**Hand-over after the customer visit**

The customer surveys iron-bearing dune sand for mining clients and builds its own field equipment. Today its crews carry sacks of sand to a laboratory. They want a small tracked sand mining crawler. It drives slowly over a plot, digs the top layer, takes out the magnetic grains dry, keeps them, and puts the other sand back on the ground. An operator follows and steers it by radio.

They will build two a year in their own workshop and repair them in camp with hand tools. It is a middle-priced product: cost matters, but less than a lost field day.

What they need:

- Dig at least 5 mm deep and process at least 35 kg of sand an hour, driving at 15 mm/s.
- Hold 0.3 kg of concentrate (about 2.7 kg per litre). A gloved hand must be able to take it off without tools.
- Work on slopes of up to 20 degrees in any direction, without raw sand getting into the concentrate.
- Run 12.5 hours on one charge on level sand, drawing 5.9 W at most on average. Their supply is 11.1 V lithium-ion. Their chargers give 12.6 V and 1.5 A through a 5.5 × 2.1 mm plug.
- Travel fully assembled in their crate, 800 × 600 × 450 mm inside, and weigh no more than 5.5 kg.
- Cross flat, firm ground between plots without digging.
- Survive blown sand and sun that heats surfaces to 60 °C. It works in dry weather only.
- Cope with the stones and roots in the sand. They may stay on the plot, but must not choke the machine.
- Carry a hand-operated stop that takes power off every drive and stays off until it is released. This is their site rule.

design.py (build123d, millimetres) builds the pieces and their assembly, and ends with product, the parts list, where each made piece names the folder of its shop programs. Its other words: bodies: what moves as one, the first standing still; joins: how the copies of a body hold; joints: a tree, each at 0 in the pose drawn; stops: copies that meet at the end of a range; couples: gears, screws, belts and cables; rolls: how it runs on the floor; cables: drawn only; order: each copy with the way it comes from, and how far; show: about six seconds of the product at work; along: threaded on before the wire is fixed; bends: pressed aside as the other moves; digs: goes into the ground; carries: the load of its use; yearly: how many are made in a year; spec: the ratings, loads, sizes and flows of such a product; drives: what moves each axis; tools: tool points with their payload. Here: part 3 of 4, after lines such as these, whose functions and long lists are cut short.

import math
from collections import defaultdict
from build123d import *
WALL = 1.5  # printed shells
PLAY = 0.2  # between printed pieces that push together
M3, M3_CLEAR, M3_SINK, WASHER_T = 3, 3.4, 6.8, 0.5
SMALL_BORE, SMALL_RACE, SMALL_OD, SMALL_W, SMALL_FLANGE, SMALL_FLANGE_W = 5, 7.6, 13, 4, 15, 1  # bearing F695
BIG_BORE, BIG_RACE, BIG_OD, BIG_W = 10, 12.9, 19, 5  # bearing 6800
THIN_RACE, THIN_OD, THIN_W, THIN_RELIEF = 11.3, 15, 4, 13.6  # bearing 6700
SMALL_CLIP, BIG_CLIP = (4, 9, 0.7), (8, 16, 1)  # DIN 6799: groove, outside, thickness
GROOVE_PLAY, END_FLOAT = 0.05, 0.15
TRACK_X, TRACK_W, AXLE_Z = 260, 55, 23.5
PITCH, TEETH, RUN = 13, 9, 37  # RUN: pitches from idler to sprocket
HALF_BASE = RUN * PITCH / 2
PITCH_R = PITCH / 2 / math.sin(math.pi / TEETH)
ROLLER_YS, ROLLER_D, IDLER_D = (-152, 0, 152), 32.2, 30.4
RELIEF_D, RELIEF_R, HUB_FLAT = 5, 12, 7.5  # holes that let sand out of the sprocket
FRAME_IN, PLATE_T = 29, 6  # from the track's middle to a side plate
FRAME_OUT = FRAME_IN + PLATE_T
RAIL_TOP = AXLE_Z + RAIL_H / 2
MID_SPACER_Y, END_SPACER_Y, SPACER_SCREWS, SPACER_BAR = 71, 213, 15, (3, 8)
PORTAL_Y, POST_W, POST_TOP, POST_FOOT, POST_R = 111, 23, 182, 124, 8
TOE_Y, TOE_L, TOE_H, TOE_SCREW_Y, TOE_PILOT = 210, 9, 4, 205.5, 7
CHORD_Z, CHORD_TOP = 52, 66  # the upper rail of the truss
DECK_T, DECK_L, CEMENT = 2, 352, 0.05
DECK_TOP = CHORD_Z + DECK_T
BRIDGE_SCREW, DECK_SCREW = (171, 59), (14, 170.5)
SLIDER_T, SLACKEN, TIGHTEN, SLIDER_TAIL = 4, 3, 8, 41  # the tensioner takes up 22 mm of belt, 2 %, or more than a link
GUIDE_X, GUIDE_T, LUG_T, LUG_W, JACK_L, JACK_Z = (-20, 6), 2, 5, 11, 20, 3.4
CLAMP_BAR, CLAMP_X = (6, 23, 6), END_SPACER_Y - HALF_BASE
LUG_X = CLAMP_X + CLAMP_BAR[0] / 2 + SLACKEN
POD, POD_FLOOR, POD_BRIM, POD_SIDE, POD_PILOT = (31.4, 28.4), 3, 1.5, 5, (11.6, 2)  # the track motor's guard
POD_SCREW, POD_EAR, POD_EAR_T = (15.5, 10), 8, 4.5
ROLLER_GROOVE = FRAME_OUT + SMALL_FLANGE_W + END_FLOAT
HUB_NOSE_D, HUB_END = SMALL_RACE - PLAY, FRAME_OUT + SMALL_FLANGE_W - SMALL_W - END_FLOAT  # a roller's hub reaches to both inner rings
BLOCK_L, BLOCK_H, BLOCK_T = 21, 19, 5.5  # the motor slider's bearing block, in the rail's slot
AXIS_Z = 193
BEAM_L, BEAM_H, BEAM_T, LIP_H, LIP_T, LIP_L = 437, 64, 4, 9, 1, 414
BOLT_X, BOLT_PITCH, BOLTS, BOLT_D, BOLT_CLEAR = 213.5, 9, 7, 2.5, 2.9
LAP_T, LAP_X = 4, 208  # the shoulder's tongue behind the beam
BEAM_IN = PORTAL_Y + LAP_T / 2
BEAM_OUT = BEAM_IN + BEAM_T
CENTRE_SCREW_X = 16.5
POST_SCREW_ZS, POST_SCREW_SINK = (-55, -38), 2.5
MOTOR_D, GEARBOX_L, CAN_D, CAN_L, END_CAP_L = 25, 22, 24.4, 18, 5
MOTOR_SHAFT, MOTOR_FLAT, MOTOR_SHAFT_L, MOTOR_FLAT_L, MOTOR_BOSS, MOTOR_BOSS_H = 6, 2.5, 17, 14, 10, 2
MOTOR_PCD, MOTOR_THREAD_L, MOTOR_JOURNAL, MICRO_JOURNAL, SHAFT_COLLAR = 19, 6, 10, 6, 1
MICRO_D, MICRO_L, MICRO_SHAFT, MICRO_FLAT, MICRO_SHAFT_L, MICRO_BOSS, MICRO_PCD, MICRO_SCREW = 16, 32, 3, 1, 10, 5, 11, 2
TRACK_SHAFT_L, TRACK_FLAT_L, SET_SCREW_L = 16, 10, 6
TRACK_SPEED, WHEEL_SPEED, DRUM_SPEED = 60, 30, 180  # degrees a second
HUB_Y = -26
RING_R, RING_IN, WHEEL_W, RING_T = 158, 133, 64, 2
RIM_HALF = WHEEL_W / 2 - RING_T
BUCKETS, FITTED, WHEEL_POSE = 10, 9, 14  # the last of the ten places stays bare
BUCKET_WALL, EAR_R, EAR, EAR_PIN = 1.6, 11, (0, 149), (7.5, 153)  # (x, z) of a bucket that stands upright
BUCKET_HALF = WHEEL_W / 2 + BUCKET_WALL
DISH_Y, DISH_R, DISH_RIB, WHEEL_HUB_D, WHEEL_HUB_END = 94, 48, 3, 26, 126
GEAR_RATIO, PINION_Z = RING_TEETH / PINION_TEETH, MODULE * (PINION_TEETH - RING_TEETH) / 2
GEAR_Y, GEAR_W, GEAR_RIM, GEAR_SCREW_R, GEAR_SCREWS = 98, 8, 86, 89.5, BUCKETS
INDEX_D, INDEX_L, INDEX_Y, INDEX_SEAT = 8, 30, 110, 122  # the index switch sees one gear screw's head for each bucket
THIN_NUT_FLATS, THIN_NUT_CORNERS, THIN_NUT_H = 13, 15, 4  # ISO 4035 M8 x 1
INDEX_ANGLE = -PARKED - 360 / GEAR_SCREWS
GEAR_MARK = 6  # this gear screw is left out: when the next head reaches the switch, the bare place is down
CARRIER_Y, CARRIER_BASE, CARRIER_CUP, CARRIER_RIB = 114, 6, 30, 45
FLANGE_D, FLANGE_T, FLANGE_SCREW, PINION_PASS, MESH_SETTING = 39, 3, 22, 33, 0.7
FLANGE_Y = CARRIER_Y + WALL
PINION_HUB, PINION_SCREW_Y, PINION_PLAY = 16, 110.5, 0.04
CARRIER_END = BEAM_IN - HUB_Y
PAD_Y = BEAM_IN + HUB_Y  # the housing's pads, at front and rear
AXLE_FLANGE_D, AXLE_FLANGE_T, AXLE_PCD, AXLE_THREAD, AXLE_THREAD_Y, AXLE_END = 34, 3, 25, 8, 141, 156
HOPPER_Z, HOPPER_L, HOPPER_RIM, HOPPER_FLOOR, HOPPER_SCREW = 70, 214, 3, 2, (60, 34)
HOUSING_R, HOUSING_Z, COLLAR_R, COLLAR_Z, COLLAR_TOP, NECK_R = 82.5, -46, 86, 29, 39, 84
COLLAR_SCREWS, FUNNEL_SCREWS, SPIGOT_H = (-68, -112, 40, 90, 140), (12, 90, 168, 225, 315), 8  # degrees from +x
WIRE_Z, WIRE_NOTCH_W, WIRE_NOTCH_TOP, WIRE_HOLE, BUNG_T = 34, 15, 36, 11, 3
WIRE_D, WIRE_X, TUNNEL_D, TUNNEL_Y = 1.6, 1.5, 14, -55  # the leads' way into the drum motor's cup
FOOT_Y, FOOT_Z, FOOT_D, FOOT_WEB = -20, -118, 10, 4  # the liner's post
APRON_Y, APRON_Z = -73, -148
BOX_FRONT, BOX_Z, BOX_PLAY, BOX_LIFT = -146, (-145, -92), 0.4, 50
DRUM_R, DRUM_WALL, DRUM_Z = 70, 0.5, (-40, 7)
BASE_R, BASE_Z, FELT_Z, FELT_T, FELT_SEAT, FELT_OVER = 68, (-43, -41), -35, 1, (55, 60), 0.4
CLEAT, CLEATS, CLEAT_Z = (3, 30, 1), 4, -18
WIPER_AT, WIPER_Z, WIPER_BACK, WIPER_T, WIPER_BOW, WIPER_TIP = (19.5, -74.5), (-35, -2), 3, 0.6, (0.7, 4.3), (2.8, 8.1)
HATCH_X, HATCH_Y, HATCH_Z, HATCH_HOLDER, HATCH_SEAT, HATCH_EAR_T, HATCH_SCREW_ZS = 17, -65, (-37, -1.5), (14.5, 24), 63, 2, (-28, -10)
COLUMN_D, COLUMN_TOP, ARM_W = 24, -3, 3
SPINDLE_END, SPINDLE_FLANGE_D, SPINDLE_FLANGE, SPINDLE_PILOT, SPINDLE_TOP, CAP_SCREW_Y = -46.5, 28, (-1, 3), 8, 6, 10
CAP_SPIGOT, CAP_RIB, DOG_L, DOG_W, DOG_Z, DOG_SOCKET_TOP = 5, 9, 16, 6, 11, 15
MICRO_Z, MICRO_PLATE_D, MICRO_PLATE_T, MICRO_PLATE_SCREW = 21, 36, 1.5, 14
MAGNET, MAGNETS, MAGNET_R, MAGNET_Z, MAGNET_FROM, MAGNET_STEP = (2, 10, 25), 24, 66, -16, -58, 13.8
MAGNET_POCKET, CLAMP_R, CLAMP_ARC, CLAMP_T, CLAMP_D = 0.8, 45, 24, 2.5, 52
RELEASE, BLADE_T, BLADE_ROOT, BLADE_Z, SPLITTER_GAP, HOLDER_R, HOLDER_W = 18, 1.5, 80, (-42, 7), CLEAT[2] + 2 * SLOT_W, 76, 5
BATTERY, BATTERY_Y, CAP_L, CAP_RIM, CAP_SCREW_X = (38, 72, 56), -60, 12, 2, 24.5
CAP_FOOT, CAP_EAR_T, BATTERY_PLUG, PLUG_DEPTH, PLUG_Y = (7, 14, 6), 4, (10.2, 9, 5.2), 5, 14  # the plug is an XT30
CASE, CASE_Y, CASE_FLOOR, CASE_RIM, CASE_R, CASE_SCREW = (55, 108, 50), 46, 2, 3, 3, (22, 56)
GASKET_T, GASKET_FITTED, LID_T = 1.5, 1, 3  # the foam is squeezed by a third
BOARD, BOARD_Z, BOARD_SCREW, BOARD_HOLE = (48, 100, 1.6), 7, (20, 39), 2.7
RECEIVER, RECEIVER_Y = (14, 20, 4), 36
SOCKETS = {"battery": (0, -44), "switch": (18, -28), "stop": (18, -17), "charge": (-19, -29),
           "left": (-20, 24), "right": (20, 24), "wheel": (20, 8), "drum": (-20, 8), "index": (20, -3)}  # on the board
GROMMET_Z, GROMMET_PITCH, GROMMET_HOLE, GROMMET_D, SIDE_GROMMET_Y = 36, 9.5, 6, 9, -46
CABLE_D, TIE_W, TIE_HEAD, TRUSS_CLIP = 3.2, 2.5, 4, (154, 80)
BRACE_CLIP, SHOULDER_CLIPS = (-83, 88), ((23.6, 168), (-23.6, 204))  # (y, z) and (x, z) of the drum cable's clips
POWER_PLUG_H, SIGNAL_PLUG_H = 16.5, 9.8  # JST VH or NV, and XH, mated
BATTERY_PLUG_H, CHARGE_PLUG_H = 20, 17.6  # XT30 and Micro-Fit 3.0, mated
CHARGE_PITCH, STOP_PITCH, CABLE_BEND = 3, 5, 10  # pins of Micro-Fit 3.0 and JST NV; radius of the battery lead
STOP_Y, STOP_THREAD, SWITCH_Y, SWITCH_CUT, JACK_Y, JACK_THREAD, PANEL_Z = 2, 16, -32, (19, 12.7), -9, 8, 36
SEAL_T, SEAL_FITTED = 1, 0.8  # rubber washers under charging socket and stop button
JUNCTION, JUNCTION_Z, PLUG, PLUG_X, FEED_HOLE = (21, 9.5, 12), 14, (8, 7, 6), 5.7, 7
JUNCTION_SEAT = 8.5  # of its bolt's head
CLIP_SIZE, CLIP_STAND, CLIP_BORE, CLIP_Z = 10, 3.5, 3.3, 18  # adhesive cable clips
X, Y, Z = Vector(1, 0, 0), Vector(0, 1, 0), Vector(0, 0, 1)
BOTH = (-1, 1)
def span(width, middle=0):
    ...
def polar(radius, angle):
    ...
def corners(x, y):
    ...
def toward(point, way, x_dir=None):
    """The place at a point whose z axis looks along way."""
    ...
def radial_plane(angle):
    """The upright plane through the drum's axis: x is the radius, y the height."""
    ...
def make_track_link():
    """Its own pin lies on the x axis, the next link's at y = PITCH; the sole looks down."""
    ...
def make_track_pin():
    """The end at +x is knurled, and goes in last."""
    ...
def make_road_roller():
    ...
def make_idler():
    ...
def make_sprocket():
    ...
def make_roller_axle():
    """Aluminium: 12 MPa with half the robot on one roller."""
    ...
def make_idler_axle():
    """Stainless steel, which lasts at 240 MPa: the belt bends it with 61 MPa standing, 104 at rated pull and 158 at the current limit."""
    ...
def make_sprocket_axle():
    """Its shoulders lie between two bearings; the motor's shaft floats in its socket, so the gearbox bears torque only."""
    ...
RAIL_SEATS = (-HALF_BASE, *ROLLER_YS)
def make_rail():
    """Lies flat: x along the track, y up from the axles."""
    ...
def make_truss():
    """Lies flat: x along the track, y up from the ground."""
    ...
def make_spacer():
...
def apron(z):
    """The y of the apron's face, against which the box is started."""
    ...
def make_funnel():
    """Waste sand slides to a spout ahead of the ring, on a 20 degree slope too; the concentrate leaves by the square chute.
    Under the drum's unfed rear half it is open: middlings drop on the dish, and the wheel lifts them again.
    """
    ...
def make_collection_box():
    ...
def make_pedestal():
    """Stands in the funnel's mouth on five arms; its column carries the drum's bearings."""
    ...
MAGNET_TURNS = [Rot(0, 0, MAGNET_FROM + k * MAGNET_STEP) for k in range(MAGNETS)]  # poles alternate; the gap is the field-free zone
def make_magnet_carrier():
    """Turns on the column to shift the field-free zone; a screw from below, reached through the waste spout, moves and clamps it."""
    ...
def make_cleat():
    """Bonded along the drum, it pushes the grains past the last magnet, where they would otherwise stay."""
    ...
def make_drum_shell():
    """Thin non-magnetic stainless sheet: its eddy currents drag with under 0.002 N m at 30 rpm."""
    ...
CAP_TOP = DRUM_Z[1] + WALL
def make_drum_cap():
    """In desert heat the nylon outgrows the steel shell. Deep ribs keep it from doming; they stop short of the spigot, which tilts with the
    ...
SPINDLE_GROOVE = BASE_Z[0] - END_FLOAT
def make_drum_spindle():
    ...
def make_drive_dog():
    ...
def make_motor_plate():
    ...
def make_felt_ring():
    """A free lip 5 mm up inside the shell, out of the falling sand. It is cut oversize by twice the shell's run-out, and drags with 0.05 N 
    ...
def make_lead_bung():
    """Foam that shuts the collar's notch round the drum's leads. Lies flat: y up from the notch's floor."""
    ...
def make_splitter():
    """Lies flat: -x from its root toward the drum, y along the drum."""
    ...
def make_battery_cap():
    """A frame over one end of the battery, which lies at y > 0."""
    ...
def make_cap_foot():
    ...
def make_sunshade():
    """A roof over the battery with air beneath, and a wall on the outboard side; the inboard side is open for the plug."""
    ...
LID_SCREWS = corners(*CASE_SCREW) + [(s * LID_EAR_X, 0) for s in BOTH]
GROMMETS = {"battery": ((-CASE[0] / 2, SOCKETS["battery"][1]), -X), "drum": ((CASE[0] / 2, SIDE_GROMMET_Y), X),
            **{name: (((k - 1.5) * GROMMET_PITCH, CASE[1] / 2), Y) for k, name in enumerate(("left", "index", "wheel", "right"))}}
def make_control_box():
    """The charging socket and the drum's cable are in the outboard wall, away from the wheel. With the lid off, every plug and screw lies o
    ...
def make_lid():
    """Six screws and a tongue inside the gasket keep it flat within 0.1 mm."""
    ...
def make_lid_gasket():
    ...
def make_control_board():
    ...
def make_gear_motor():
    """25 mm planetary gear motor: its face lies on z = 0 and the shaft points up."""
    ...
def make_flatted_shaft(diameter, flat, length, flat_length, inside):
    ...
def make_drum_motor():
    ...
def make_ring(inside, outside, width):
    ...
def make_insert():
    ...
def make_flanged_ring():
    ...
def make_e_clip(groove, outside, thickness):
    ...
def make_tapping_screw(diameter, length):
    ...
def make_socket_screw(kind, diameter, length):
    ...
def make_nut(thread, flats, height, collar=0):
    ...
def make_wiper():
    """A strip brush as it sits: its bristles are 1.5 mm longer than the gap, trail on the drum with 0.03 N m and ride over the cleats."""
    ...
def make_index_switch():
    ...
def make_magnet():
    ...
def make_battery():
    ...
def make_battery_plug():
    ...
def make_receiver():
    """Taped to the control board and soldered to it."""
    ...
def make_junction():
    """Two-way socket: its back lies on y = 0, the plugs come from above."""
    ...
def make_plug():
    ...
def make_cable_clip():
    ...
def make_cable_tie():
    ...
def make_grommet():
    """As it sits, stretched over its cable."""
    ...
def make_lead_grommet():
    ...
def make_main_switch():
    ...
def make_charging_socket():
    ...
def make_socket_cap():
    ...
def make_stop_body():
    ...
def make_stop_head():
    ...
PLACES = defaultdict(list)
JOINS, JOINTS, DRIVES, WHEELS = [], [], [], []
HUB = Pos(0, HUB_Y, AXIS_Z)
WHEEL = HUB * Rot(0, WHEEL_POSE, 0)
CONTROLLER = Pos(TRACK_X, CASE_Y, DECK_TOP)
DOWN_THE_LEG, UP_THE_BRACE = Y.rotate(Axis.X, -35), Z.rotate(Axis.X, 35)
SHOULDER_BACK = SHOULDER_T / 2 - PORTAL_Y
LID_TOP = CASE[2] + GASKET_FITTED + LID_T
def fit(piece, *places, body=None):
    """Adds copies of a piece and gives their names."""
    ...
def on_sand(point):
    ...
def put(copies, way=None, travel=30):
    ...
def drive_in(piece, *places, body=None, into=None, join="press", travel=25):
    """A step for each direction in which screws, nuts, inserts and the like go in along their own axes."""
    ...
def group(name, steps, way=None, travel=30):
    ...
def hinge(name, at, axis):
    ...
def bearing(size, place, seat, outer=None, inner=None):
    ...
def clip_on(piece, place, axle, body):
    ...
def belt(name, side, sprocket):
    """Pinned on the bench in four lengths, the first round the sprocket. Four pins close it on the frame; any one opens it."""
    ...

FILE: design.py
def power_unit(side, plate):
    """Battery and controller on the right deck."""
    at = CONTROLLER
    lid_top = at * Pos(0, 0, LID_TOP)
    caps = fit("Battery cap", *[side * Pos(0, BATTERY_Y + s * BATTERY[1] / 2, DECK_TOP) * Rot(0, 0, 90 + 90 * s) for s in BOTH])
    battery = fit("Battery", side * Pos(0, BATTERY_Y, DECK_TOP + WALL))
    feet = [side * Pos(x, y, DECK_TOP) for x, y in BATTERY_SCREWS]
    steps = drive_in("Cap foot", *feet, into=plate, join="glue")
    steps += group("battery", [put(battery), put(caps[:1], -Y), put(caps[1:], Y)], Z)
    steps += drive_in("Small screw", *[foot * Pos(0, 0, CAP_FOOT[2] + CAP_EAR_T) for foot in feet])
    cap_top = DECK_TOP + BATTERY[2] + 2 * WALL
    shade_feet = [side * Pos(0, BATTERY_Y + y, cap_top) * Rot(0, 0, 90) for y in span(BATTERY[1] - CAP_L)]
    for cap, foot in zip(caps, shade_feet):
        steps += drive_in("Cap foot", foot, into=[cap], join="glue")
    steps += [put(fit("Sunshade", side * Pos(0, BATTERY_Y, cap_top + CAP_FOOT[2])), Z, 80)]
    steps += drive_in("Small screw", *[foot * Pos(0, 0, CAP_FOOT[2] + CAP_EAR_T) for foot in shade_feet])
    steps += drive_in("Battery plug", side * toward((-BATTERY[0] / 2, BATTERY_Y + PLUG_Y, DECK_TOP + GROMMET_Z), -X, Y), into=battery)
    box, lid = fit("Control box", at), fit("Lid", lid_top * Pos(0, 0, -LID_T))
    steps += [put(box, Z)]
    steps += drive_in("Small screw", *[side * toward((x, y, CHORD_Z), -Z) for x, y in CASE_SCREWS])
    steps += drive_in("Grommet", *[at * toward((*xy, GROMMET_Z), way) for xy, way in GROMMETS.values()], into=box, join="snap", travel=6)
    board = fit("Control board", at * Pos(0, 0, BOARD_Z))
    steps += [put(board, Z, 50)]
    steps += drive_in("Receiver", at * Pos(0, RECEIVER_Y, BOARD_Z + BOARD[2]), into=board, join="glue", travel=50)
    steps += drive_in("Board screw", *[at * Pos(x, y, BOARD_Z + BOARD[2]) for x, y in corners(*BOARD_SCREW)], travel=50)
    ties = fit("Cable tie", *[at * toward(Vector(*xy, GROMMET_Z) - way * 2 * WALL, -way, Z) for xy, way in GROMMETS.values()])
    steps += [{"put": ties, "in_place": "tied"}]  # strain relief behind each grommet
    jack = at * toward((CASE[0] / 2, JACK_Y, PANEL_Z), X, -Y)
    steps += drive_in("Socket seal", jack) + drive_in("Charging socket", jack * Pos(0, 0, SEAL_FITTED))
    steps += drive_in("Socket nut", jack * toward((0, 0, -WALL), -Z, X), travel=15)
    steps += drive_in("Socket cap", jack * Pos(0, 0, SEAL_FITTED + 2), into=["Charging socket-1"], travel=10)
    stop = lid_top * Pos(0, STOP_Y, SEAL_FITTED)
    button = fit("Stop button", stop) + fit("Stop head", stop, body="stop")
    JOINTS.append({"name": "stop", "type": "slide", "on": "frame", "moves": "stop", "at": on_sand(stop.position), "axis": [0, 0, -1], "range": [0, 4], "holds_by": button})
    steps += [put(fit("Lid gasket", at * Pos(0, 0, CASE[2])), Z)]
    steps += group("lid", [put(lid), *drive_in("Main switch", lid_top * toward((0, SWITCH_Y, 0), Z, Y), into=lid, join="snap"),
                           *drive_in("Stop seal", lid_top * Pos(0, STOP_Y)), put(button, Z, 35),
                           *drive_in("Stop nut", lid_top * toward((0, STOP_Y, -LID_T), -Z), travel=35)], Z, 35)
    return steps + drive_in("Small screw", *[lid_top * Pos(x, y) for x, y in LID_SCREWS])

def side_unit(name, s):
    side, out, track = Pos(s * TRACK_X, 0, 0), X * s, f"{name} track"
    middle = FRAME_IN + PLATE_T / 2
    low, high = span(SPACER_SCREWS, AXLE_Z)

    def across(u, y, z=AXLE_Z):
        """A place u outward of the track's middle, looking away from it."""
        return side * toward((s * u, y, z), out * math.copysign(1, u), Y)

    # Rails, rollers and belt
    rails = fit("Rail", *[side * toward((s * k * middle, 0, AXLE_Z), X, Y) for k in BOTH], body="frame")
    spacers = fit("Spacer", *[side * Pos(0, k * MID_SPACER_Y, AXLE_Z) for k in BOTH])
    spacers += fit("End spacer", *[side * Pos(0, k * END_SPACER_Y, AXLE_Z) for k in BOTH])
    steps, closing = [put(rails[:1]), put(spacers, out)], []
    for n, y in enumerate(RAIL_SEATS):
        body, pieces = (f"{name} roller {n}", ("Road roller", "Roller axle")) if n else (f"{name} idler", ("Idler", "Idler axle"))
        wheel, axle = (fit(piece, across(0, y), body=body) for piece in pieces)
        first, second = (bearing("Track bearing", across(k * (HUB_END + END_FLOAT), y), [rail], inner=body) for k, rail in zip(BOTH, rails))
        steps += [first, *group(body, [put(wheel), put(axle, out, 80)], out)]
        closing += [second, *[clip_on("Axle clip", across(k * ROLLER_GROOVE, y) * Rot(0, 0, 90 * k * s), axle, body) for k in BOTH]]
        JOINS.append([wheel[0], axle[0], "press"])
        if n:
            WHEELS.append([body, wheel[0]])
        hinge(body, across(0, y).position, -X)
    steps += [put(rails[1:], out)]
    steps += drive_in("Frame screw", *[across(k * FRAME_OUT, y, z) for k in BOTH for y, z in
                                       ((-END_SPACER_Y, low), (-END_SPACER_Y, high), (-MID_SPACER_Y, low), (MID_SPACER_Y, low))])
    steps += closing
    steps += belt(name, side, fit("Sprocket", across(0, HALF_BASE), body=track))

    # Drive and tensioner
    face = FRAME_OUT + SLIDER_T
    axle = fit("Sprocket axle", across(0, HALF_BASE), body=track)
    for k, piece in zip(BOTH, ("Bearing slider", "Motor slider")):
        at = across(k * FRAME_OUT, HALF_BASE)
        slider, bar = fit(piece, at), at * Pos(CLAMP_X, 0, SLIDER_T)
        if k < 0:
            built = [bearing("Track bearing", at * toward((0, 0, SMALL_W - SMALL_FLANGE_W), -Z), slider, inner=track)]
        else:
            steps += [put(axle, out, 90)]
            built = [*drive_in("Insert", *[at * Pos(x, y, SLIDER_T) for x, y in corners(*POD_SCREW)], into=slider, travel=8),
                     bearing("Drive bearing", at * toward((0, 0, THIN_W - BLOCK_T), -Z), slider, inner=track)]
        steps += group(f"{name} {piece.lower()}", [put(slider), *built], out * k, 90)
        jack = [put(fit("Clamp bar", bar)), *drive_in("Lock nut", bar * toward((-CLAMP_BAR[0] / 2, 0, JACK_Z), -X, Y)),
                *drive_in("Jack screw", at * toward((LUG_X - JACK_L, 0, SLIDER_T + JACK_Z), -X))]
        steps += group(f"{name} {piece.lower()} jack", jack, out * k)
        steps += drive_in("Slider screw", *[bar * Pos(0, y, CLAMP_BAR[2]) for y in span(SPACER_SCREWS)])
    pod = side * toward((s * face, HALF_BASE, AXLE_Z), out, Y * s)
    upright, level = (side * toward((s * (face + POD_FLOOR), HALF_BASE, AXLE_Z), -out, way) for way in (-Z, Y))
    motor = fit("Track motor", upright) + fit("Track motor shaft", level, body=track)  # its socket is on top, out of the sand
    steps += group(f"{name} motor", [put(fit("Motor pod", pod)), put(motor, out, 70),
                                     *drive_in("Motor screw", *[pod * toward((0, y, 0), -Z) for y in span(MOTOR_PCD)])], out)
    steps += drive_in("Pad screw", *[pod * Pos(x, y, POD_EAR_T) for x, y in corners(*POD_SCREW)], travel=60)
    steps += drive_in("Cross screw", across(0, HALF_BASE) * toward((HUB_FLAT, 0, 0), X), body=track, travel=35)
    hinge(track, across(0, HALF_BASE).position, -X)
    # 9 teeth x 13 mm x 10 rpm = 19.5 mm/s at most; it works at 15 mm/s
    DRIVES.append({"joint": track, "by": motor, "rated": 0.8, "peak": 1.8, "speed": TRACK_SPEED})

    # Trusses, deck and shoulders
    trusses = fit("Truss", *[side * toward((s * k * middle, 0, 0), X, Y) for k in BOTH])
    plate = fit(f"{name.capitalize()} deck", side * Pos(0, 0, CHORD_Z))
    upper = [put(plate), put(fit("Bridge", *[side * Rot(0, 0, turn) * Pos(0, DECK_L / 2, CHORD_Z) for turn in (0, 180)]), Z)]
    upper += drive_in("Small screw", *[side * toward((x, y, CHORD_Z), -Z) for x, y in corners(*DECK_SCREW)])
    upper += power_unit(side, plate) if s > 0 else []
    upper += [put([truss], out * k) for k, truss in zip(BOTH, trusses)]
    upper += drive_in("Bridge screw", *[across(u, y, BRIDGE_SCREW[1]) for u, y in corners(FRAME_OUT, BRIDGE_SCREW[0])])
    shoulders = fit("Shoulder", *[side * Pos(0, k * PORTAL_Y, AXIS_Z) * Rot(0, 0, 90 - 90 * s) for k in BOTH])
    upper += [put(shoulders, Z, 60)]
    upper += drive_in("Frame screw", *[across(u, y, AXIS_Z + z) for u, y in corners(CHEEK - POST_SCREW_SINK, PORTAL_Y) for z in POST_SCREW_ZS])
    upper += drive_in("Cable clip", side * toward((s * FRAME_OUT, *TRUSS_CLIP), out, DOWN_THE_LEG), into=trusses[1:], join="glue", travel=10)
    if s > 0:
        upper += drive_in("Cable clip", side * toward((FRAME_OUT, *BRACE_CLIP), X, UP_THE_BRACE), into=trusses[1:], join="glue", travel=10)
        upper += drive_in("Cable clip", *[side * toward((x, SHOULDER_BACK, z), Y, Z) for x, z in SHOULDER_CLIPS], into=shoulders, join="glue", travel=10)
    JOINS.extend([plate[0], truss, "glue"] for truss in trusses)
    steps += group(f"{name} trusses", upper, Z)
    steps += drive_in("Frame screw", *[across(u, y, high) for u, y in corners(FRAME_OUT, MID_SPACER_Y)])
    return steps + drive_in("Toe screw", *[side * Pos(x, y, RAIL_TOP + TOE_H) for x, y in corners(middle, TOE_SCREW_Y)])


def radial(radius, angles, z):
    return [HUB * toward((*polar(radius, angle), z), Vector(polar(1, angle))) for angle in angles]


def separator():
    # Drum on its pedestal
    pedestal, carrier, spindle = fit("Pedestal", HUB), fit("Magnet carrier", HUB), fit("Drum spindle", HUB, body="drum")
    upper = bearing("Hub bearing", HUB * Pos(0, 0, COLUMN_TOP - BIG_W), pedestal, inner="drum")
    drum = [put(pedestal), upper, bearing("Hub bearing", HUB * toward((0, 0, BASE_Z[0] + BIG_W), -Z), pedestal, inner="drum"),
            *drive_in("Felt ring", HUB * Pos(0, 0, FELT_Z), into=pedestal, join="glue", travel=45)]
    JOINS.append([upper["put"][1], spindle[0], "press"])
    magnets = fit("Magnet", *[HUB * turn * Pos(MAGNET_R + MAGNET[0] / 2, 0, MAGNET_Z) for turn in MAGNET_TURNS])
    JOINS.extend([magnet, carrier[0], "glue"] for magnet in magnets)
    drum += group("magnet ring", [put(carrier), *drive_in("Insert", HUB * toward((0, -CLAMP_R, BASE_Z[1]), -Z), into=carrier),
                                  *[put([magnet], turn.x_axis.direction, 10) for magnet, turn in zip(magnets, MAGNET_TURNS)]], Z, 45)
    clamp = HUB * toward((0, -CLAMP_R, BASE_Z[0]), -Z)
    drum += drive_in("Washer", clamp) + drive_in("Pad screw", clamp * Pos(0, 0, WASHER_T))
    drum += [put(spindle, Z, 50), clip_on("Spindle clip", HUB * toward((0, 0, SPINDLE_GROOVE), -Z, Y), spindle, "drum")]
    shell, cap = fit("Drum shell", HUB, body="drum"), fit("Drum cap", HUB, body="drum")
    JOINS.append([shell[0], cap[0], "glue"])
    cleats = [HUB * Rot(0, 0, 360 * (k + 0.5) / CLEATS) * toward((DRUM_R, 0, CLEAT_Z), X, Y) for k in range(CLEATS)]
    drum += group("shell", [put(shell), put(cap, Z), *drive_in("Cleat", *cleats, body="drum", into=shell, join="glue")], Z, 55)
    drum += drive_in("Cap screw", *[HUB * Pos(0, y, CAP_TOP) for y in span(2 * CAP_SCREW_Y)], body="drum")
    hinge("drum", HUB.position, Z)

    # Feed head with the drum's motor
    face, under = HUB * toward((0, 0, MICRO_Z), -Z, X), MICRO_Z - MICRO_PLATE_T
    motor = fit("Drum motor", face) + fit("Drum motor shaft", face, body="drum")
    drive = [put(motor), put(fit("Motor plate", HUB * Pos(0, 0, under)), -Z),
             *drive_in("Drum motor screw", *[HUB * toward((x, 0, under), -Z) for x in span(MICRO_PCD)]),
             put(fit("Drive dog", HUB * Pos(0, 0, DOG_Z + DOG_W / 2), body="drum"), -Z),
             *drive_in("Set screw", HUB * toward((MICRO_FLAT + SET_SCREW_L, 0, DOG_Z + DOG_W / 2), X), body="drum")]
    # Felt 0.05, brush 0.03, bearings 0.006, the catch 0.005 and eddy currents 0.002 ask 0.093 N m
    DRIVES.append({"joint": "drum", "by": motor, "rated": 0.15, "peak": 0.35, "speed": DRUM_SPEED})
    head = [put(fit("Feed head", HUB)), *group("drum drive", drive, -Z, 50),
            *drive_in("Small screw", *[HUB * toward((x, 0, under), -Z) for x in span(2 * MICRO_PLATE_SCREW)]),
            *drive_in("Lead grommet", HUB * toward((0, TUNNEL_Y, WIRE_Z), -Y, X), into=["Feed head-1"], join="snap", travel=6)]

    # Housing with splitter and wiper
    housing = fit("Housing", HUB)
    body = [put(housing), *drive_in("Insert", *[HUB * toward((x, -PAD_Y, 0), -Y) for x in span(2 * CENTRE_SCREW_X)],
                                    *[HUB * toward((x, PAD_Y, z), Y) for x, z in AXLE_SCREWS], into=housing)]
    splitter = fit("Splitter", HUB * Location(radial_plane(-RELEASE - 90)) * Pos(BLADE_ROOT, BLADE_Z[0]))
    JOINS.append([splitter[0], housing[0], "glue"])
    bung = fit("Lead bung", HUB * toward((0, -HOUSING_R, COLLAR_Z), -Y, X))
    JOINS.append([bung[0], housing[0], "glue"])
    body += [put(splitter, Z, 85), put(bung, Z, 15)]

    steps = [put(fit("Funnel", HUB)), *group("drum", drum, Z), *group("housing", body, Z, 65)]
    steps += drive_in("Small screw", *radial(HOUSING_R, FUNNEL_SCREWS, HOUSING_Z + SPIGOT_H / 2))
    steps += group("feed head", head, Z, 35) + drive_in("Small screw", *radial(COLLAR_R, COLLAR_SCREWS, (COLLAR_Z + COLLAR_TOP) / 2))
    steps += group("wiper", [put(fit("Wiper hatch", HUB)), put(fit("Wiper", HUB * Pos(*WIPER_AT, WIPER_Z[0])), Z, 40)], X, 50)
    steps += drive_in("Small screw", *[HUB * toward((x + HATCH_EAR_T, y, z), X) for x, y, z in HATCH_SCREWS])
    steps += [put(fit("Liner", HUB), Y, 125)]
    steps += drive_in("Short screw", *[HUB * Pos(x, y, HOPPER_Z + HOPPER_FLOOR) for x, y in HOPPER_SCREWS],
                      HUB * toward((0, FOOT_Y, FOOT_Z - FOOT_WEB), -Z), travel=70)
    return steps


def bucket_wheel():
    axle = fit("Wheel axle", HUB * toward((0, PAD_Y, 0), Y, X))
    steps = [put(axle, Y), *drive_in("Pad screw", *[HUB * toward((x, PAD_Y + AXLE_FLANGE_T, z), Y) for x, z in AXLE_SCREWS])]
    dish = fit("Dish", WHEEL, body="wheel")
    wheel = [put(dish), bearing("Hub bearing", HUB * toward((0, DISH_Y + BIG_W, 0), -Y), dish, outer="wheel"),
             put(fit("Axle sleeve", HUB * toward((0, DISH_Y + BIG_W, 0), Y)), Y),
             bearing("Hub bearing", HUB * toward((0, WHEEL_HUB_END - BIG_W, 0), Y), dish, outer="wheel"),
             put(fit("Ring gear", WHEEL * toward((0, GEAR_Y, 0), Y, X), body="wheel"), Y),
             *drive_in("Gear screw", *[WHEEL * toward((x, GEAR_Y + GEAR_W, z), Y) for k, (x, z) in enumerate(GEAR_EARS) if k != GEAR_MARK], body="wheel"),
             put(fit("Rim", WHEEL, body="wheel"), -Y), put(fit("Front ring", WHEEL * toward((0, -RIM_HALF, 0), -Y, X), body="wheel"), -Y)]
    for k in range(BUCKETS):
        at = WHEEL * Rot(0, 360 * k / BUCKETS, 0)
        face = WHEEL_W / 2  # at the bare place the screws hold only the rings
        if k < FITTED:
            face = BUCKET_HALF
            wheel += drive_in("Bucket", at, body="wheel")
        for piece, (x, z) in (("Bucket screw", EAR), ("Small screw", EAR_PIN)):
            wheel += drive_in(piece, *[at * toward((x, s * face, z), Y * s) for s in BOTH], body="wheel")
    steps += group("bucket wheel", wheel, Y, 200)

    carrier = fit("Wheel carrier", HUB)
    steps += group("carrier", [put(carrier), *drive_in("Insert", *[HUB * toward((x, CARRIER_END, 0), Y) for x in span(2 * CENTRE_SCREW_X)],
                                                       *[HUB * toward((x, FLANGE_Y, PINION_Z), Y) for x in span(2 * FLANGE_SCREW)], into=carrier),
                               *drive_in("Gear seal", HUB * toward((0, CARRIER_Y, 0), -Y), into=carrier, join="glue")], Y, 60)
    seat = HUB * toward(INDEX_AT, Y, X.rotate(Axis.Y, -INDEX_ANGLE))
    steps += [put(fit("Socket nut", seat * Pos(0, 0, FLANGE_Y + PLAY - INDEX_SEAT)), -seat.x_axis.direction, 20)]
    steps += drive_in("Index switch", seat * Pos(0, 0, INDEX_Y - INDEX_SEAT)) + drive_in("Socket nut", seat)
    hinge("wheel", HUB.position, -Y)
    return steps


def wheel_drive():
    flange, face = HUB * toward((0, FLANGE_Y, PINION_Z), Y, X), (0, FLANGE_Y + FLANGE_T, PINION_Z)
    at = HUB * Pos(0, GEAR_Y, PINION_Z) * Rot(0, 90 + GEAR_RATIO * WHEEL_POSE, 0) * toward((0, 0, 0), Y, X)
    pinion = fit("Pinion", at, body="pinion")
    motor = fit("Wheel motor", HUB * toward(face, -Y, X)) + fit("Wheel motor shaft", HUB * toward(face, -Y, at.y_axis.direction), body="pinion")
    drive = [put(fit("Motor flange", flange)), put(motor, Y), *drive_in("Motor screw", *[flange * toward((x, 0, 0), -Z) for x in span(MOTOR_PCD)]),
             put(pinion, -Y),
             *drive_in("Set screw", at * toward((0, MOTOR_FLAT + SET_SCREW_L, PINION_SCREW_Y - GEAR_Y), Y), body="pinion")]
    hinge("pinion", at.position, -Y)
    # 30 rpm and 0.3 N m through 108 : 18 give 5 rpm and 1.5 N m; with the grousers sunk in, the cut is 10 mm deep: at 15 mm/s 19 g/s, or 23 g a bucket and 46 g behind the bare place
    DRIVES.append({"joint": "wheel", "by": motor, "rated": 1.5, "peak": 1.6, "speed": WHEEL_SPEED})
    seats = [flange * Pos(x, 0, FLANGE_T) for x in span(2 * FLANGE_SCREW)]
    return group("wheel drive", drive, Y) + drive_in("Washer", *seats) + drive_in("Pad screw", *[seat * Pos(0, 0, WASHER_T) for seat in seats])


def portal():
    """Separator and wheel between the beams, then the side units."""
    steps = separator() + bucket_wheel()
    front, rear = (fit(piece, toward((0, s * BEAM_IN, AXIS_Z), Y * s, X * -s)) for s, piece in zip(BOTH, ("Front beam", "Rear beam")))
    at = Pos(0, -BEAM_OUT, AXIS_Z + JUNCTION_Z)
    junction = fit("Junction", at)
    steps += group("front beam", [put(front), put(junction, -Y), *drive_in("Junction bolt", at * toward((0, -JUNCTION_SEAT, 0), -Y)),
                                  *drive_in("Beam nut", at * toward((0, BEAM_T, 0), Y, Z))], -Y)
    steps += [put(rear, Y, 50), *drive_in("Pad screw", *[toward((x, y, AXIS_Z), Y * y) for x, y in corners(CENTRE_SCREW_X, BEAM_OUT)])]
    steps += drive_in("Axle washer", toward((0, BEAM_OUT, AXIS_Z), Y)) + drive_in("Axle nut", toward((0, BEAM_OUT + 1.6, AXIS_Z), Y))  # 1.5 N m: it clamps plastic
    steps += wheel_drive()
    for name, s in (("left", -1), ("right", 1)):
        steps += group(f"{name} side", side_unit(name, s), X * s)
        steps += drive_in("Beam bolt", *[toward((s * BOLT_X, k * BEAM_OUT, AXIS_Z + z), Y * k) for k in BOTH for z in BOLT_ZS])
        steps += drive_in("Beam nut", *[toward((s * BOLT_X, k * (BEAM_IN - LAP_T), AXIS_Z + z), Y * -k, X) for k in BOTH for z in BOLT_ZS])
    steps += drive_in("Plug", *[at * Pos(x, -JUNCTION[1] / 2, JUNCTION[2] / 2) for x in span(2 * PLUG_X)], into=junction)
    steps += drive_in("Cable clip", *[toward((x, -BEAM_IN, AXIS_Z + CLIP_Z), Y, X) for x in (70, 180)], into=["Front beam-1"], join="glue", travel=10)
    steps += drive_in("Cable clip", *[toward((x, BEAM_OUT, AXIS_Z + z), Y, X) for x, z in
                                      ((-180, -CLIP_Z), (-40, -CLIP_Z), (40, -CLIP_Z), (180, -CLIP_Z), (110, 0), (180, 0), (90, CLIP_Z), (180, CLIP_Z))],
                      into=["Rear beam-1"], join="glue", travel=10)
    JOINTS.append({"name": "box", "type": "slide", "on": "frame", "moves": "box", "at": on_sand((0, HUB_Y + apron(APRON_Z), AXIS_Z + APRON_Z)), "axis": list(BOX_WAY),
                   "range": [0, BOX_LIFT], "loose": True})
    return steps + [put(fit("Collection box", HUB, body="box"), BOX_WAY, BOX_LIFT)]


ORDER = portal()


# ---------------------------------------------------------------- wiring

def cable(diameter, colour, *points):
    """A cable through points; one given as (point, direction) keeps that direction, the others look along their neighbours."""
    spots = [Vector(p[0] if len(p) == 2 else p) for p in points]
    through = []
    for k, (point, spot) in enumerate(zip(points, spots)):
        chords = [(b - a).normalized() for a, b in zip(spots[max(k - 1, 0):k + 1], spots[max(k, 1):k + 2])]
        way = Vector(point[1]) if len(point) == 2 else sum(chords, Vector())
        through.append(["frame", on_sand(spot), [round(v, 3) for v in way.normalized()]])
    return {"d": diameter, "finish": f"{colour} rubber", "through": through}


def in_box(x, y, z):
    return tuple(CONTROLLER.position + Vector(x, y, z))


def socket(name, pin=(0, 0)):
    """Straight up through a plug on the board."""
    x, y, _ = Vector(SOCKETS[name]) + Vector(pin)
    height = {"battery": BATTERY_PLUG_H, "charge": CHARGE_PLUG_H, "switch": POWER_PLUG_H, "stop": POWER_PLUG_H}.get(name, SIGNAL_PLUG_H)
    return [(in_box(x, y, BOARD_Z + BOARD[2] + z), Z) for z in (1, height)]


def grommet(name):
    """Straight out through the tie and the wall."""
    (x, y), way = GROMMETS[name]
    return [(in_box(x + way.X * k, y + way.Y * k, GROMMET_Z), way) for k in (-2 * WALL - TIE_W, WALL)]


def clipped(point, way):
    return [(tuple(Vector(point) + way * k), way) for k in span(CLIP_SIZE / 2)]


def to_track_motor(s):
    """From the clip on the outer truss, in an arch that is slack enough for the tensioner."""
    x = s * (TRACK_X + FRAME_OUT + SLIDER_T + POD_FLOOR + GEARBOX_L + CAN_L)
    return [*clipped((s * (TRACK_X + FRAME_OUT + CLIP_STAND), *TRUSS_CLIP), DOWN_THE_LEG), (s * 312, 190, 70), (s * 336, 226, 66),
            ((x, HALF_BASE, AXLE_Z + MOTOR_D / 2 + 1), -Z)]


def to_front_beam():
    """Outboard of the right truss past the wheel, then from clip to clip up the brace and across the shoulder's back."""
    low, high = ((TRACK_X + x, SHOULDER_BACK + CLIP_STAND, z) for x, z in SHOULDER_CLIPS)
    return [((302, -14, 87), (0, -1, -0.3)), ((299, -58, 75), -Y), *clipped((TRACK_X + FRAME_OUT + CLIP_STAND, *BRACE_CLIP), UP_THE_BRACE),
            (297, -91, 120), (285, -96, 145), *clipped(low, Z), ((TRACK_X, low[1], 186), -X), *clipped(high, Z), ((224, -101, 232), -X), (207, -103, 220)]


def drum_lead(s, colour):
    y, z = -BEAM_OUT - JUNCTION[1] / 2, AXIS_Z + WIRE_Z
    tunnel = [((s * WIRE_X, HUB_Y + along, z), Y) for along in (TUNNEL_Y - WALL, -MICRO_PLATE_D / 2)]
    return cable(WIRE_D, colour, ((s * PLUG_X, y, AXIS_Z + JUNCTION_Z + JUNCTION[2] / 2 + PLUG[2]), Z), ((s * 4.5, y + 5, z), Y), *tunnel,
                 ((s * 3, HUB_Y - 10.5, z + 12), Z), ((s * 4.4, HUB_Y - 1, AXIS_Z + MICRO_Z + MICRO_L + 2.8), Y))


def box_leads(s, colour):
    """One pole of main switch, stop button and charging socket.

    The first two lie in service loops under the lid, which rises 80 mm and lays their plugs open.
    """
    def loop(*spots):
        """The two poles lie one above the other."""
        return [(in_box(x, y, z + s), way) for (x, y, z), way in spots]

    return [cable(WIRE_D, "red", *socket("switch", (0, 2 * s)),
                  *loop(((18, -40, 41), (0, -1, 0.3)), ((9, -48, 42), -X), ((-10, -48, 42), -X), ((-20, -38, 42), Y), ((-20, -26, 42), Y), ((-13.5, -19.5, 41), X)),
                  (in_box(-2.4, SWITCH_Y + 3.5 * s, LID_TOP - 15 + s), (0.6, -1, 0))),
            cable(WIRE_D, "red", *socket("stop", (0, s * STOP_PITCH / 2)), (in_box(8, 2 * s - 17, 39 + s), (-1, 0.3, 0.3)),
                  *loop(((-9, -12, 42), (-1, 0.3, 0)), ((-20, 2, 42), Y), ((-20, 18, 42), Y), ((-13, 25, 40), (1, 0, -0.3)), ((-7, 16, 32), (0, -1, -0.5))),
                  (in_box(-1.4, STOP_Y + 5 * s, LID_TOP - 25 + s), (0.7, -1, 0))),
            cable(1.2, colour, *socket("charge", (0, -s * CHARGE_PITCH / 2)), in_box(-9, -20 - 1.5 * s, 34),
                  (in_box(CASE[0] / 2 + SEAL_FITTED - 13, JACK_Y - 1.5 * s, PANEL_Z), X))]


BEHIND_REAR, BEHIND_FRONT = BEAM_OUT + CLIP_STAND, CLIP_STAND - BEAM_IN
BATTERY_ARCH = Vector(socket("battery")[-1][0]) + (Z - X) * CABLE_BEND
INDEX_TAIL = HUB.position + INDEX_AT + Y * (INDEX_Y + INDEX_L - INDEX_SEAT)
# Rails: battery 11.1 V, 5 A through fuse F1 and the main switch; motor rail 11.1 V through the stop button, 1.6 A at the limits and 4.2 A
#   with all four motors stalled; logic 3.3 V, 1 A from converter U1. Each bridge bears 1.2 A, and 3.2 A at a start.
# Charging: a 12.6 V, 1.5 A lithium charger feeds the pack's protection board through fuse F2 (2 A) and diode D2, so the socket is dead without it.
# Left and right track motor (0.25 A rated, 1.2 A stalled): bridge A of U3 and bridge B of U4, encoders on the controller U2, which holds
#   the current to 0.5 A (1.8 N m) by duty and speed; a six-core cable each.
# Wheel motor (0.25 A rated, 1.2 A stalled): bridge A of U4, with shunt R1 for the jam limit of 0.26 A (1.6 N m); two cores.
# Index switch: battery rail, output to U2, which parks the wheel at the first screw head after the double pause; three cores.
# Receiver: 3.3 V, serial output to U2, which stops all four motors when the signal is lost.
# Drum motor (0.13 A rated, 0.6 A stalled): bridge B of U3, with shunt R11 for the jam limit of 0.3 A (0.35 N m); two cores to the junction
#   on the front beam, then a red and a black lead. At either jam limit U2 backs that axis off once, then stops all four.
# Battery: two cores to its plug. Stop button (1 NC), main switch and charging socket: two leads each, inside the box.
# Plugs on the board: battery (XT30), charger (Micro-Fit 3.0), main switch (JST VH) and stop button (JST NV) each fit their own socket only.
# On level sand the tracks take 0.09 A each, the wheel 0.14, the drum 0.09, the logic 0.05 and the receiver 0.01: 5.2 W, or 88 % of the 74 Wh in 12.5 hours.
CABLES = [
    cable(CABLE_D, "black", *socket("battery"), (tuple(BATTERY_ARCH), -X), *grommet("battery"), ((213, -22, DECK_TOP + GROMMET_Z - 10), -Y),
          ((TRACK_X - BATTERY[0] / 2 - BATTERY_PLUG[1], BATTERY_Y + PLUG_Y, DECK_TOP + GROMMET_Z), X)),
    cable(CABLE_D, "black", *socket("right"), *grommet("right"), ((292, 121, 89), (1, 0.6, 0)), (300, 137, 87), *to_track_motor(1)),
    cable(CABLE_D, "black", *socket("left"), *grommet("left"), (244, 126, 108), (236, 131, 145), (215, 128, 170),
          ((186, BEHIND_REAR, AXIS_Z - CLIP_Z), -X), ((-186, BEHIND_REAR, AXIS_Z - CLIP_Z), -X), (-235, 131, 163), (-290, 133, 133), (-302, 137, 104),
          *to_track_motor(-1)),
    cable(CABLE_D, "black", socket("index")[0], in_box(16, 2, 21), in_box(4, 19, 27), *grommet("index"), (254, 123, 108), (247, 126, 160), (222, 125, 189),
          ((186, BEHIND_REAR, AXIS_Z), -X), ((104, BEHIND_REAR, AXIS_Z), -X), (78, 134, 170), (tuple(INDEX_TAIL), -Y)),
    cable(CABLE_D, "black", *socket("wheel"), in_box(12, 20, 34), *grommet("wheel"), (264, 121, 108), (258, 121, 168), (230, 122, 205),
          ((186, BEHIND_REAR, AXIS_Z + CLIP_Z), -X), ((84, BEHIND_REAR, AXIS_Z + CLIP_Z), -X), (45, 131, 175),
          ((MOTOR_D / 2 + 1, HUB_Y + FLANGE_Y + FLANGE_T + GEARBOX_L + CAN_L, AXIS_Z + PINION_Z), -X)),
    cable(CABLE_D, "black", socket("drum")[0], (in_box(-15, -4, 26), (0.5, -1, 0)), in_box(-2, -26, 26), in_box(8, -41, 31), *grommet("drum"), *to_front_beam(),
          ((188, BEHIND_FRONT, AXIS_Z + CLIP_Z), -X), ((62, BEHIND_FRONT, AXIS_Z + CLIP_Z), -X),
          ((19, BEHIND_FRONT + 1, AXIS_Z + JUNCTION_Z), -X), ((PLUG_X + 0.5, -BEAM_OUT, AXIS_Z + JUNCTION_Z), (-0.2, -1, 0))),
    drum_lead(-1, "black"),
    drum_lead(1, "dark red"),
    *box_leads(-1, "black"),
    *box_leads(1, "red"),
]

if __name__ == "__main__":
    def copies(name, piece):
        return [place * piece for place in PLACES[name]]

    assembly = Compound(children=[
        *copies("Rail", make_rail()),  # Rail
        *copies("Truss", make_truss()),  # Truss
        *copies("Spacer", make_spacer()),  # Spacer
        *copies("End spacer", make_end_spacer()),  # End spacer
        *copies("Left deck", make_left_deck()),  # Left deck
        *copies("Right deck", make_right_deck()),  # Right deck
        *copies("Bridge", make_bridge()),  # Bridge
        *copies("Shoulder", make_shoulder()),  # Shoulder
        *copies("Front beam", make_front_beam()),  # Front beam
        *copies("Rear beam", make_rear_beam()),  # Rear beam
        *copies("Track link", make_track_link()),  # Track link
        *copies("Track pin", make_track_pin()),  # Track pin
        *copies("Idler", make_idler()),  # Idler
        *copies("Road roller", make_road_roller()),  # Road roller
        *copies("Roller axle", make_roller_axle()),  # Roller axle
        *copies("Idler axle", make_idler_axle()),  # Idler axle
        *copies("Sprocket", make_sprocket()),  # Sprocket
        *copies("Sprocket axle", make_sprocket_axle()),  # Sprocket axle
        *copies("Motor slider", make_motor_slider()),  # Motor slider
        *copies("Bearing slider", make_bearing_slider()),  # Bearing slider
        *copies("Motor pod", make_motor_pod()),  # Motor pod
        *copies("Clamp bar", make_clamp_bar()),  # Clamp bar
        *copies("Bucket", make_bucket()),  # Bucket
        *copies("Front ring", make_front_ring()),  # Front ring
        *copies("Rim", make_rim()),  # Rim
        *copies("Dish", make_dish()),  # Dish
        *copies("Ring gear", make_ring_gear()),  # Ring gear
        *copies("Pinion", make_pinion()),  # Pinion
        *copies("Wheel carrier", make_wheel_carrier()),  # Wheel carrier
        *copies("Gear seal", make_gear_seal()),  # Gear seal

        *copies("Motor flange", make_motor_flange()),  # Motor flange
        *copies("Wheel axle", make_wheel_axle()),  # Wheel axle
        *copies("Axle sleeve", make_axle_sleeve()),  # Axle sleeve
        *copies("Liner", make_liner()),  # Liner
        *copies("Feed head", make_feed_head()),  # Feed head
        *copies("Housing", make_housing()),  # Housing
        *copies("Funnel", make_funnel()),  # Funnel
        *copies("Collection box", make_collection_box()),  # Collection box
        *copies("Pedestal", make_pedestal()),  # Pedestal
        *copies("Magnet carrier", make_magnet_carrier()),  # Magnet carrier
        *copies("Drum shell", make_drum_shell()),  # Drum shell
        *copies("Cleat", make_cleat()),  # Cleat
        *copies("Drum cap", make_drum_cap()),  # Drum cap
        *copies("Drum spindle", make_drum_spindle()),  # Drum spindle
        *copies("Drive dog", make_drive_dog()),  # Drive dog
        *copies("Motor plate", make_motor_plate()),  # Motor plate
        *copies("Felt ring", make_felt_ring()),  # Felt ring
        *copies("Splitter", make_splitter()),  # Splitter
        *copies("Lead bung", make_lead_bung()),  # Lead bung
        *copies("Wiper", make_wiper()),  # Wiper
        *copies("Wiper hatch", make_wiper_hatch()),  # Wiper hatch
        *copies("Battery cap", make_battery_cap()),  # Battery cap
        *copies("Cap foot", make_cap_foot()),  # Cap foot
        *copies("Sunshade", make_sunshade()),  # Sunshade
        *copies("Control box", make_control_box()),  # Control box
        *copies("Lid", make_lid()),  # Lid
        *copies("Lid gasket", make_lid_gasket()),  # Lid gasket
        *copies("Control board", make_control_board()),  # Control board
        *copies("Receiver", make_receiver()),  # Receiver
        *copies("Drum motor", make_drum_motor()),  # Drum motor
        *copies("Magnet", make_magnet()),  # Magnet
        *copies("Battery", make_battery()),  # Battery
        *copies("Battery plug", make_battery_plug()),  # Battery plug
        *copies("Cable tie", make_cable_tie()),  # Cable tie
        *copies("Junction", make_junction()),  # Junction
        *copies("Plug", make_plug()),  # Plug
        *copies("Cable clip", make_cable_clip()),  # Cable clip
        *copies("Grommet", make_grommet()),  # Grommet
        *copies("Lead grommet", make_lead_grommet()),  # Lead grommet
        *copies("Main switch", make_main_switch()),  # Main switch
        *copies("Charging socket", make_charging_socket()),  # Charging socket
        *copies("Socket seal", make_ring(JACK_THREAD, 11, SEAL_T)),  # Socket seal
        *copies("Socket cap", make_socket_cap()),  # Socket cap
        *copies("Index switch", make_index_switch()),  # Index switch
        *copies("Stop head", make_stop_head()),  # Stop head
        *copies("Stop button", make_stop_body()),  # Stop button
        *copies("Stop seal", make_ring(STOP_THREAD, 20, SEAL_T)),  # Stop seal
        *copies("Stop nut", make_ring(STOP_THREAD, 20, 4)),  # Stop nut
        *copies("Socket nut", make_nut(JACK_THREAD, THIN_NUT_FLATS, THIN_NUT_H)),  # Socket nut
        *copies("Track motor", make_gear_motor()),  # Track motor
        *copies("Track motor shaft", make_flatted_shaft(MOTOR_SHAFT, MOTOR_FLAT, TRACK_SHAFT_L, TRACK_FLAT_L, MOTOR_JOURNAL)),  # Track motor shaft
        *copies("Wheel motor", make_gear_motor()),  # Wheel motor
        *copies("Wheel motor shaft", make_flatted_shaft(MOTOR_SHAFT, MOTOR_FLAT, MOTOR_SHAFT_L, MOTOR_FLAT_L, MOTOR_JOURNAL)),  # Wheel motor shaft
        *copies("Drum motor shaft", make_flatted_shaft(MICRO_SHAFT, MICRO_FLAT, MICRO_SHAFT_L, 8, MICRO_JOURNAL)),  # Drum motor shaft
        *copies("Track bearing outer ring", make_flanged_ring()),  # Track bearing outer ring
        *copies("Track bearing inner ring", make_ring(SMALL_BORE, SMALL_RACE, SMALL_W)),  # Track bearing inner ring
        *copies("Drive bearing outer ring", make_ring(THIN_RACE + 0.1, THIN_OD, THIN_W)),  # Drive bearing outer ring
        *copies("Drive bearing inner ring", make_ring(BIG_BORE, THIN_RACE, THIN_W)),  # Drive bearing inner ring
        *copies("Hub bearing outer ring", make_ring(BIG_RACE + 0.1, BIG_OD, BIG_W)),  # Hub bearing outer ring
        *copies("Hub bearing inner ring", make_ring(BIG_BORE, BIG_RACE, BIG_W)),  # Hub bearing inner ring
        *copies("Frame screw", make_tapping_screw(2.9, 16)),  # Frame screw
        *copies("Slider screw", make_tapping_screw(2.9, 25)),  # Slider screw
        *copies("Bucket screw", make_tapping_screw(2.9, 9.5)),  # Bucket screw
        *copies("Gear screw", make_tapping_screw(2.9, 16)),  # Gear screw
        *copies("Short screw", make_tapping_screw(2.9, 9.5)),  # Short screw
        *copies("Small screw", make_tapping_screw(2.2, 9.5)),  # Small screw
        *copies("Toe screw", make_tapping_screw(2.2, 9.5)),  # Toe screw
        *copies("Bridge screw", make_tapping_screw(2.2, 13)),  # Bridge screw
        *copies("Board screw", make_tapping_screw(2.2, 6.5)),  # Board screw
        *copies("Beam bolt", make_socket_screw("button", BOLT_D, 12)),  # Beam bolt
        *copies("Junction bolt", make_socket_screw("button", BOLT_D, 16)),  # Junction bolt
        *copies("Pad screw", make_socket_screw("button", M3, 8)),  # Pad screw
        *copies("Cap screw", make_socket_screw("button", M3, 10)),  # Cap screw
        *copies("Jack screw", make_socket_screw("cap", M3, JACK_L)),  # Jack screw
        *copies("Cross screw", make_socket_screw("cap", M3, 16)),  # Cross screw
        *copies("Drum motor screw", make_socket_screw("cap", MICRO_SCREW, 4)),  # Drum motor screw
        *copies("Motor screw", make_socket_screw("countersunk", M3, 8)),  # Motor screw
        *copies("Set screw", make_socket_screw("set", M3, SET_SCREW_L)),  # Set screw
        *copies("Beam nut", make_nut(BOLT_D, 5, 2, 0.75)),  # Beam nut
        *copies("Lock nut", make_nut(M3, 5.5, 2.4)),  # Lock nut
        *copies("Axle nut", make_nut(AXLE_THREAD, 13, 6.8, 2.4)),  # Axle nut
        *copies("Washer", make_ring(3.2, 7, WASHER_T)),  # Washer
        *copies("Axle washer", make_ring(8.4, 16, 1.6)),  # Axle washer
        *copies("Insert", make_insert()),  # Insert
        *copies("Axle clip", make_e_clip(*SMALL_CLIP)),  # Axle clip
        *copies("Spindle clip", make_e_clip(*BIG_CLIP)),  # Spindle clip
    ])

WHITE, CREAM, ALUMINIUM = "#ebeaf0 plastic", "#e6e3d6 plastic", "aluminium 6061-T6"
# The motors' speeds are those under rated torque on the 11.1 V rail
TRACK_MOTOR = "planetary gear motor 25 mm, 12 V, 10 rpm, 0.8 N m, 0.25 A, stall 1.2 A, Hall encoder, dust-tight end cap"
WHEEL_MOTOR = "planetary gear motor 25 mm, 12 V, 30 rpm, 0.3 N m, 0.25 A, stall 1.2 A, dust-tight end cap"
DRUM_MOTOR = "gear motor 16 mm, 12 V, 30 rpm, 0.15 N m, 0.13 A, stall 0.6 A, closed gearbox, dust-tight end cap"
STOP_BUTTON = "emergency stop button 16 mm, 30 mm head, twist release, 1 NC, 5 A, IP65"


def made(material, finish, *names, **more):
    return {name: {"folder": name.lower().replace(" ", "_"), "material": material, "finish": finish, **more} for name in names}


def unit(name, material, finish, grams, **more):
    return {"bought": name, "material": material, "finish": finish, "grams": grams, **more}


def thread(male, diameter, pitch, start, end):
    return {"male": male, "d": diameter, "pitch": pitch, "from": start, "to": end}


def at_work(until, left, right, since=0):
    move = {"wheel": WHEEL_SPEED * until, "drum": DRUM_SPEED * until, "roll": TRACK_SPEED * (left + right) / 2 * TEETH * PITCH / 360}
    for name, seconds in (("left", left), ("right", right)):
        move |= {f"{name} track": TRACK_SPEED * seconds, f"{name} idler": round(TRACK_SPEED * seconds * 2 * PITCH_R / IDLER_D)}
    return {"move": move, "seconds": until - since, "steady": True}


MOTOR_THREADS = [thread(False, M3, 0.5, [x, 0, 0], [x, 0, -MOTOR_THREAD_L]) for x in span(MOTOR_PCD)]

product = {
    "name": "Tracked sand crawler with bucket wheel and magnetic separator",
    "yearly": 2,
    "pieces": {
        **made("ASA", WHITE, "Rail", "Truss", "Left deck", "Right deck", "Front beam", "Rear beam", "Front ring", "Splitter", "Cap foot"),
        **made("PA12", WHITE, "Spacer", "End spacer", "Bridge", "Shoulder", "Motor slider", "Bearing slider", "Motor pod", "Road roller", "Idler", "Sprocket", "Ring gear",
               "Wheel carrier", "Motor flange", "Feed head", "Housing", "Wiper hatch", "Funnel", "Collection box", "Pedestal", "Magnet carrier", "Drum cap", "Control box", "Lid", "Sunshade"),
        **made("PA12", CREAM, "Track link", "Bucket", "Rim", "Dish", "Liner"),
        **made("PA12", "dark grey plastic", "Battery cap"),
        **made(ALUMINIUM, "aluminium", "Roller axle", "Wheel axle", "Axle sleeve", "Clamp bar", "Drum spindle", "Drive dog"),
        **made("aluminium 7075-T6", "aluminium", "Sprocket axle", "Pinion"),
        **made("aluminium 5052-H32", "aluminium", "Motor plate", "Cleat"),
        **made("stainless steel 304", "stainless steel", "Track pin", "Idler axle", "Drum shell"),
        **made("felt", "grey felt", "Felt ring", "Gear seal"),
        **made("foam", "black foam", "Lid gasket", "Lead bung"),
        **made("FR4", "green plastic", "Control board"),
        "Track motor": unit(TRACK_MOTOR, "steel", "steel", 88, threads=MOTOR_THREADS),
        "Track motor shaft": unit(TRACK_MOTOR, "steel", "steel", 6),
        "Wheel motor": unit(WHEEL_MOTOR, "steel", "steel", 80, threads=MOTOR_THREADS),
        "Wheel motor shaft": unit(WHEEL_MOTOR, "steel", "steel", 6),
        "Drum motor": unit(DRUM_MOTOR, "steel", "steel", 24, threads=[thread(False, MICRO_SCREW, 0.4, [x, 0, 0], [x, 0, -3.5]) for x in span(MICRO_PCD)]),
        "Drum motor shaft": unit(DRUM_MOTOR, "steel", "steel", 1),
        "Track bearing outer ring": unit("flanged ball bearing F695-2RS, 5 x 13 x 4", "steel", "blackened steel", 2),
        "Track bearing inner ring": unit("flanged ball bearing F695-2RS, 5 x 13 x 4", "steel", "blackened steel", 0.7),
        "Drive bearing outer ring": unit("ball bearing 6700-2RS, 10 x 15 x 4", "steel", "steel", 1.3),
        "Drive bearing inner ring": unit("ball bearing 6700-2RS, 10 x 15 x 4", "steel", "steel", 0.6),
        "Hub bearing outer ring": unit("ball bearing 6800-2RS, 10 x 19 x 5", "steel", "steel", 3.7),
        "Hub bearing inner ring": unit("ball bearing 6800-2RS, 10 x 19 x 5", "steel", "steel", 1.8),
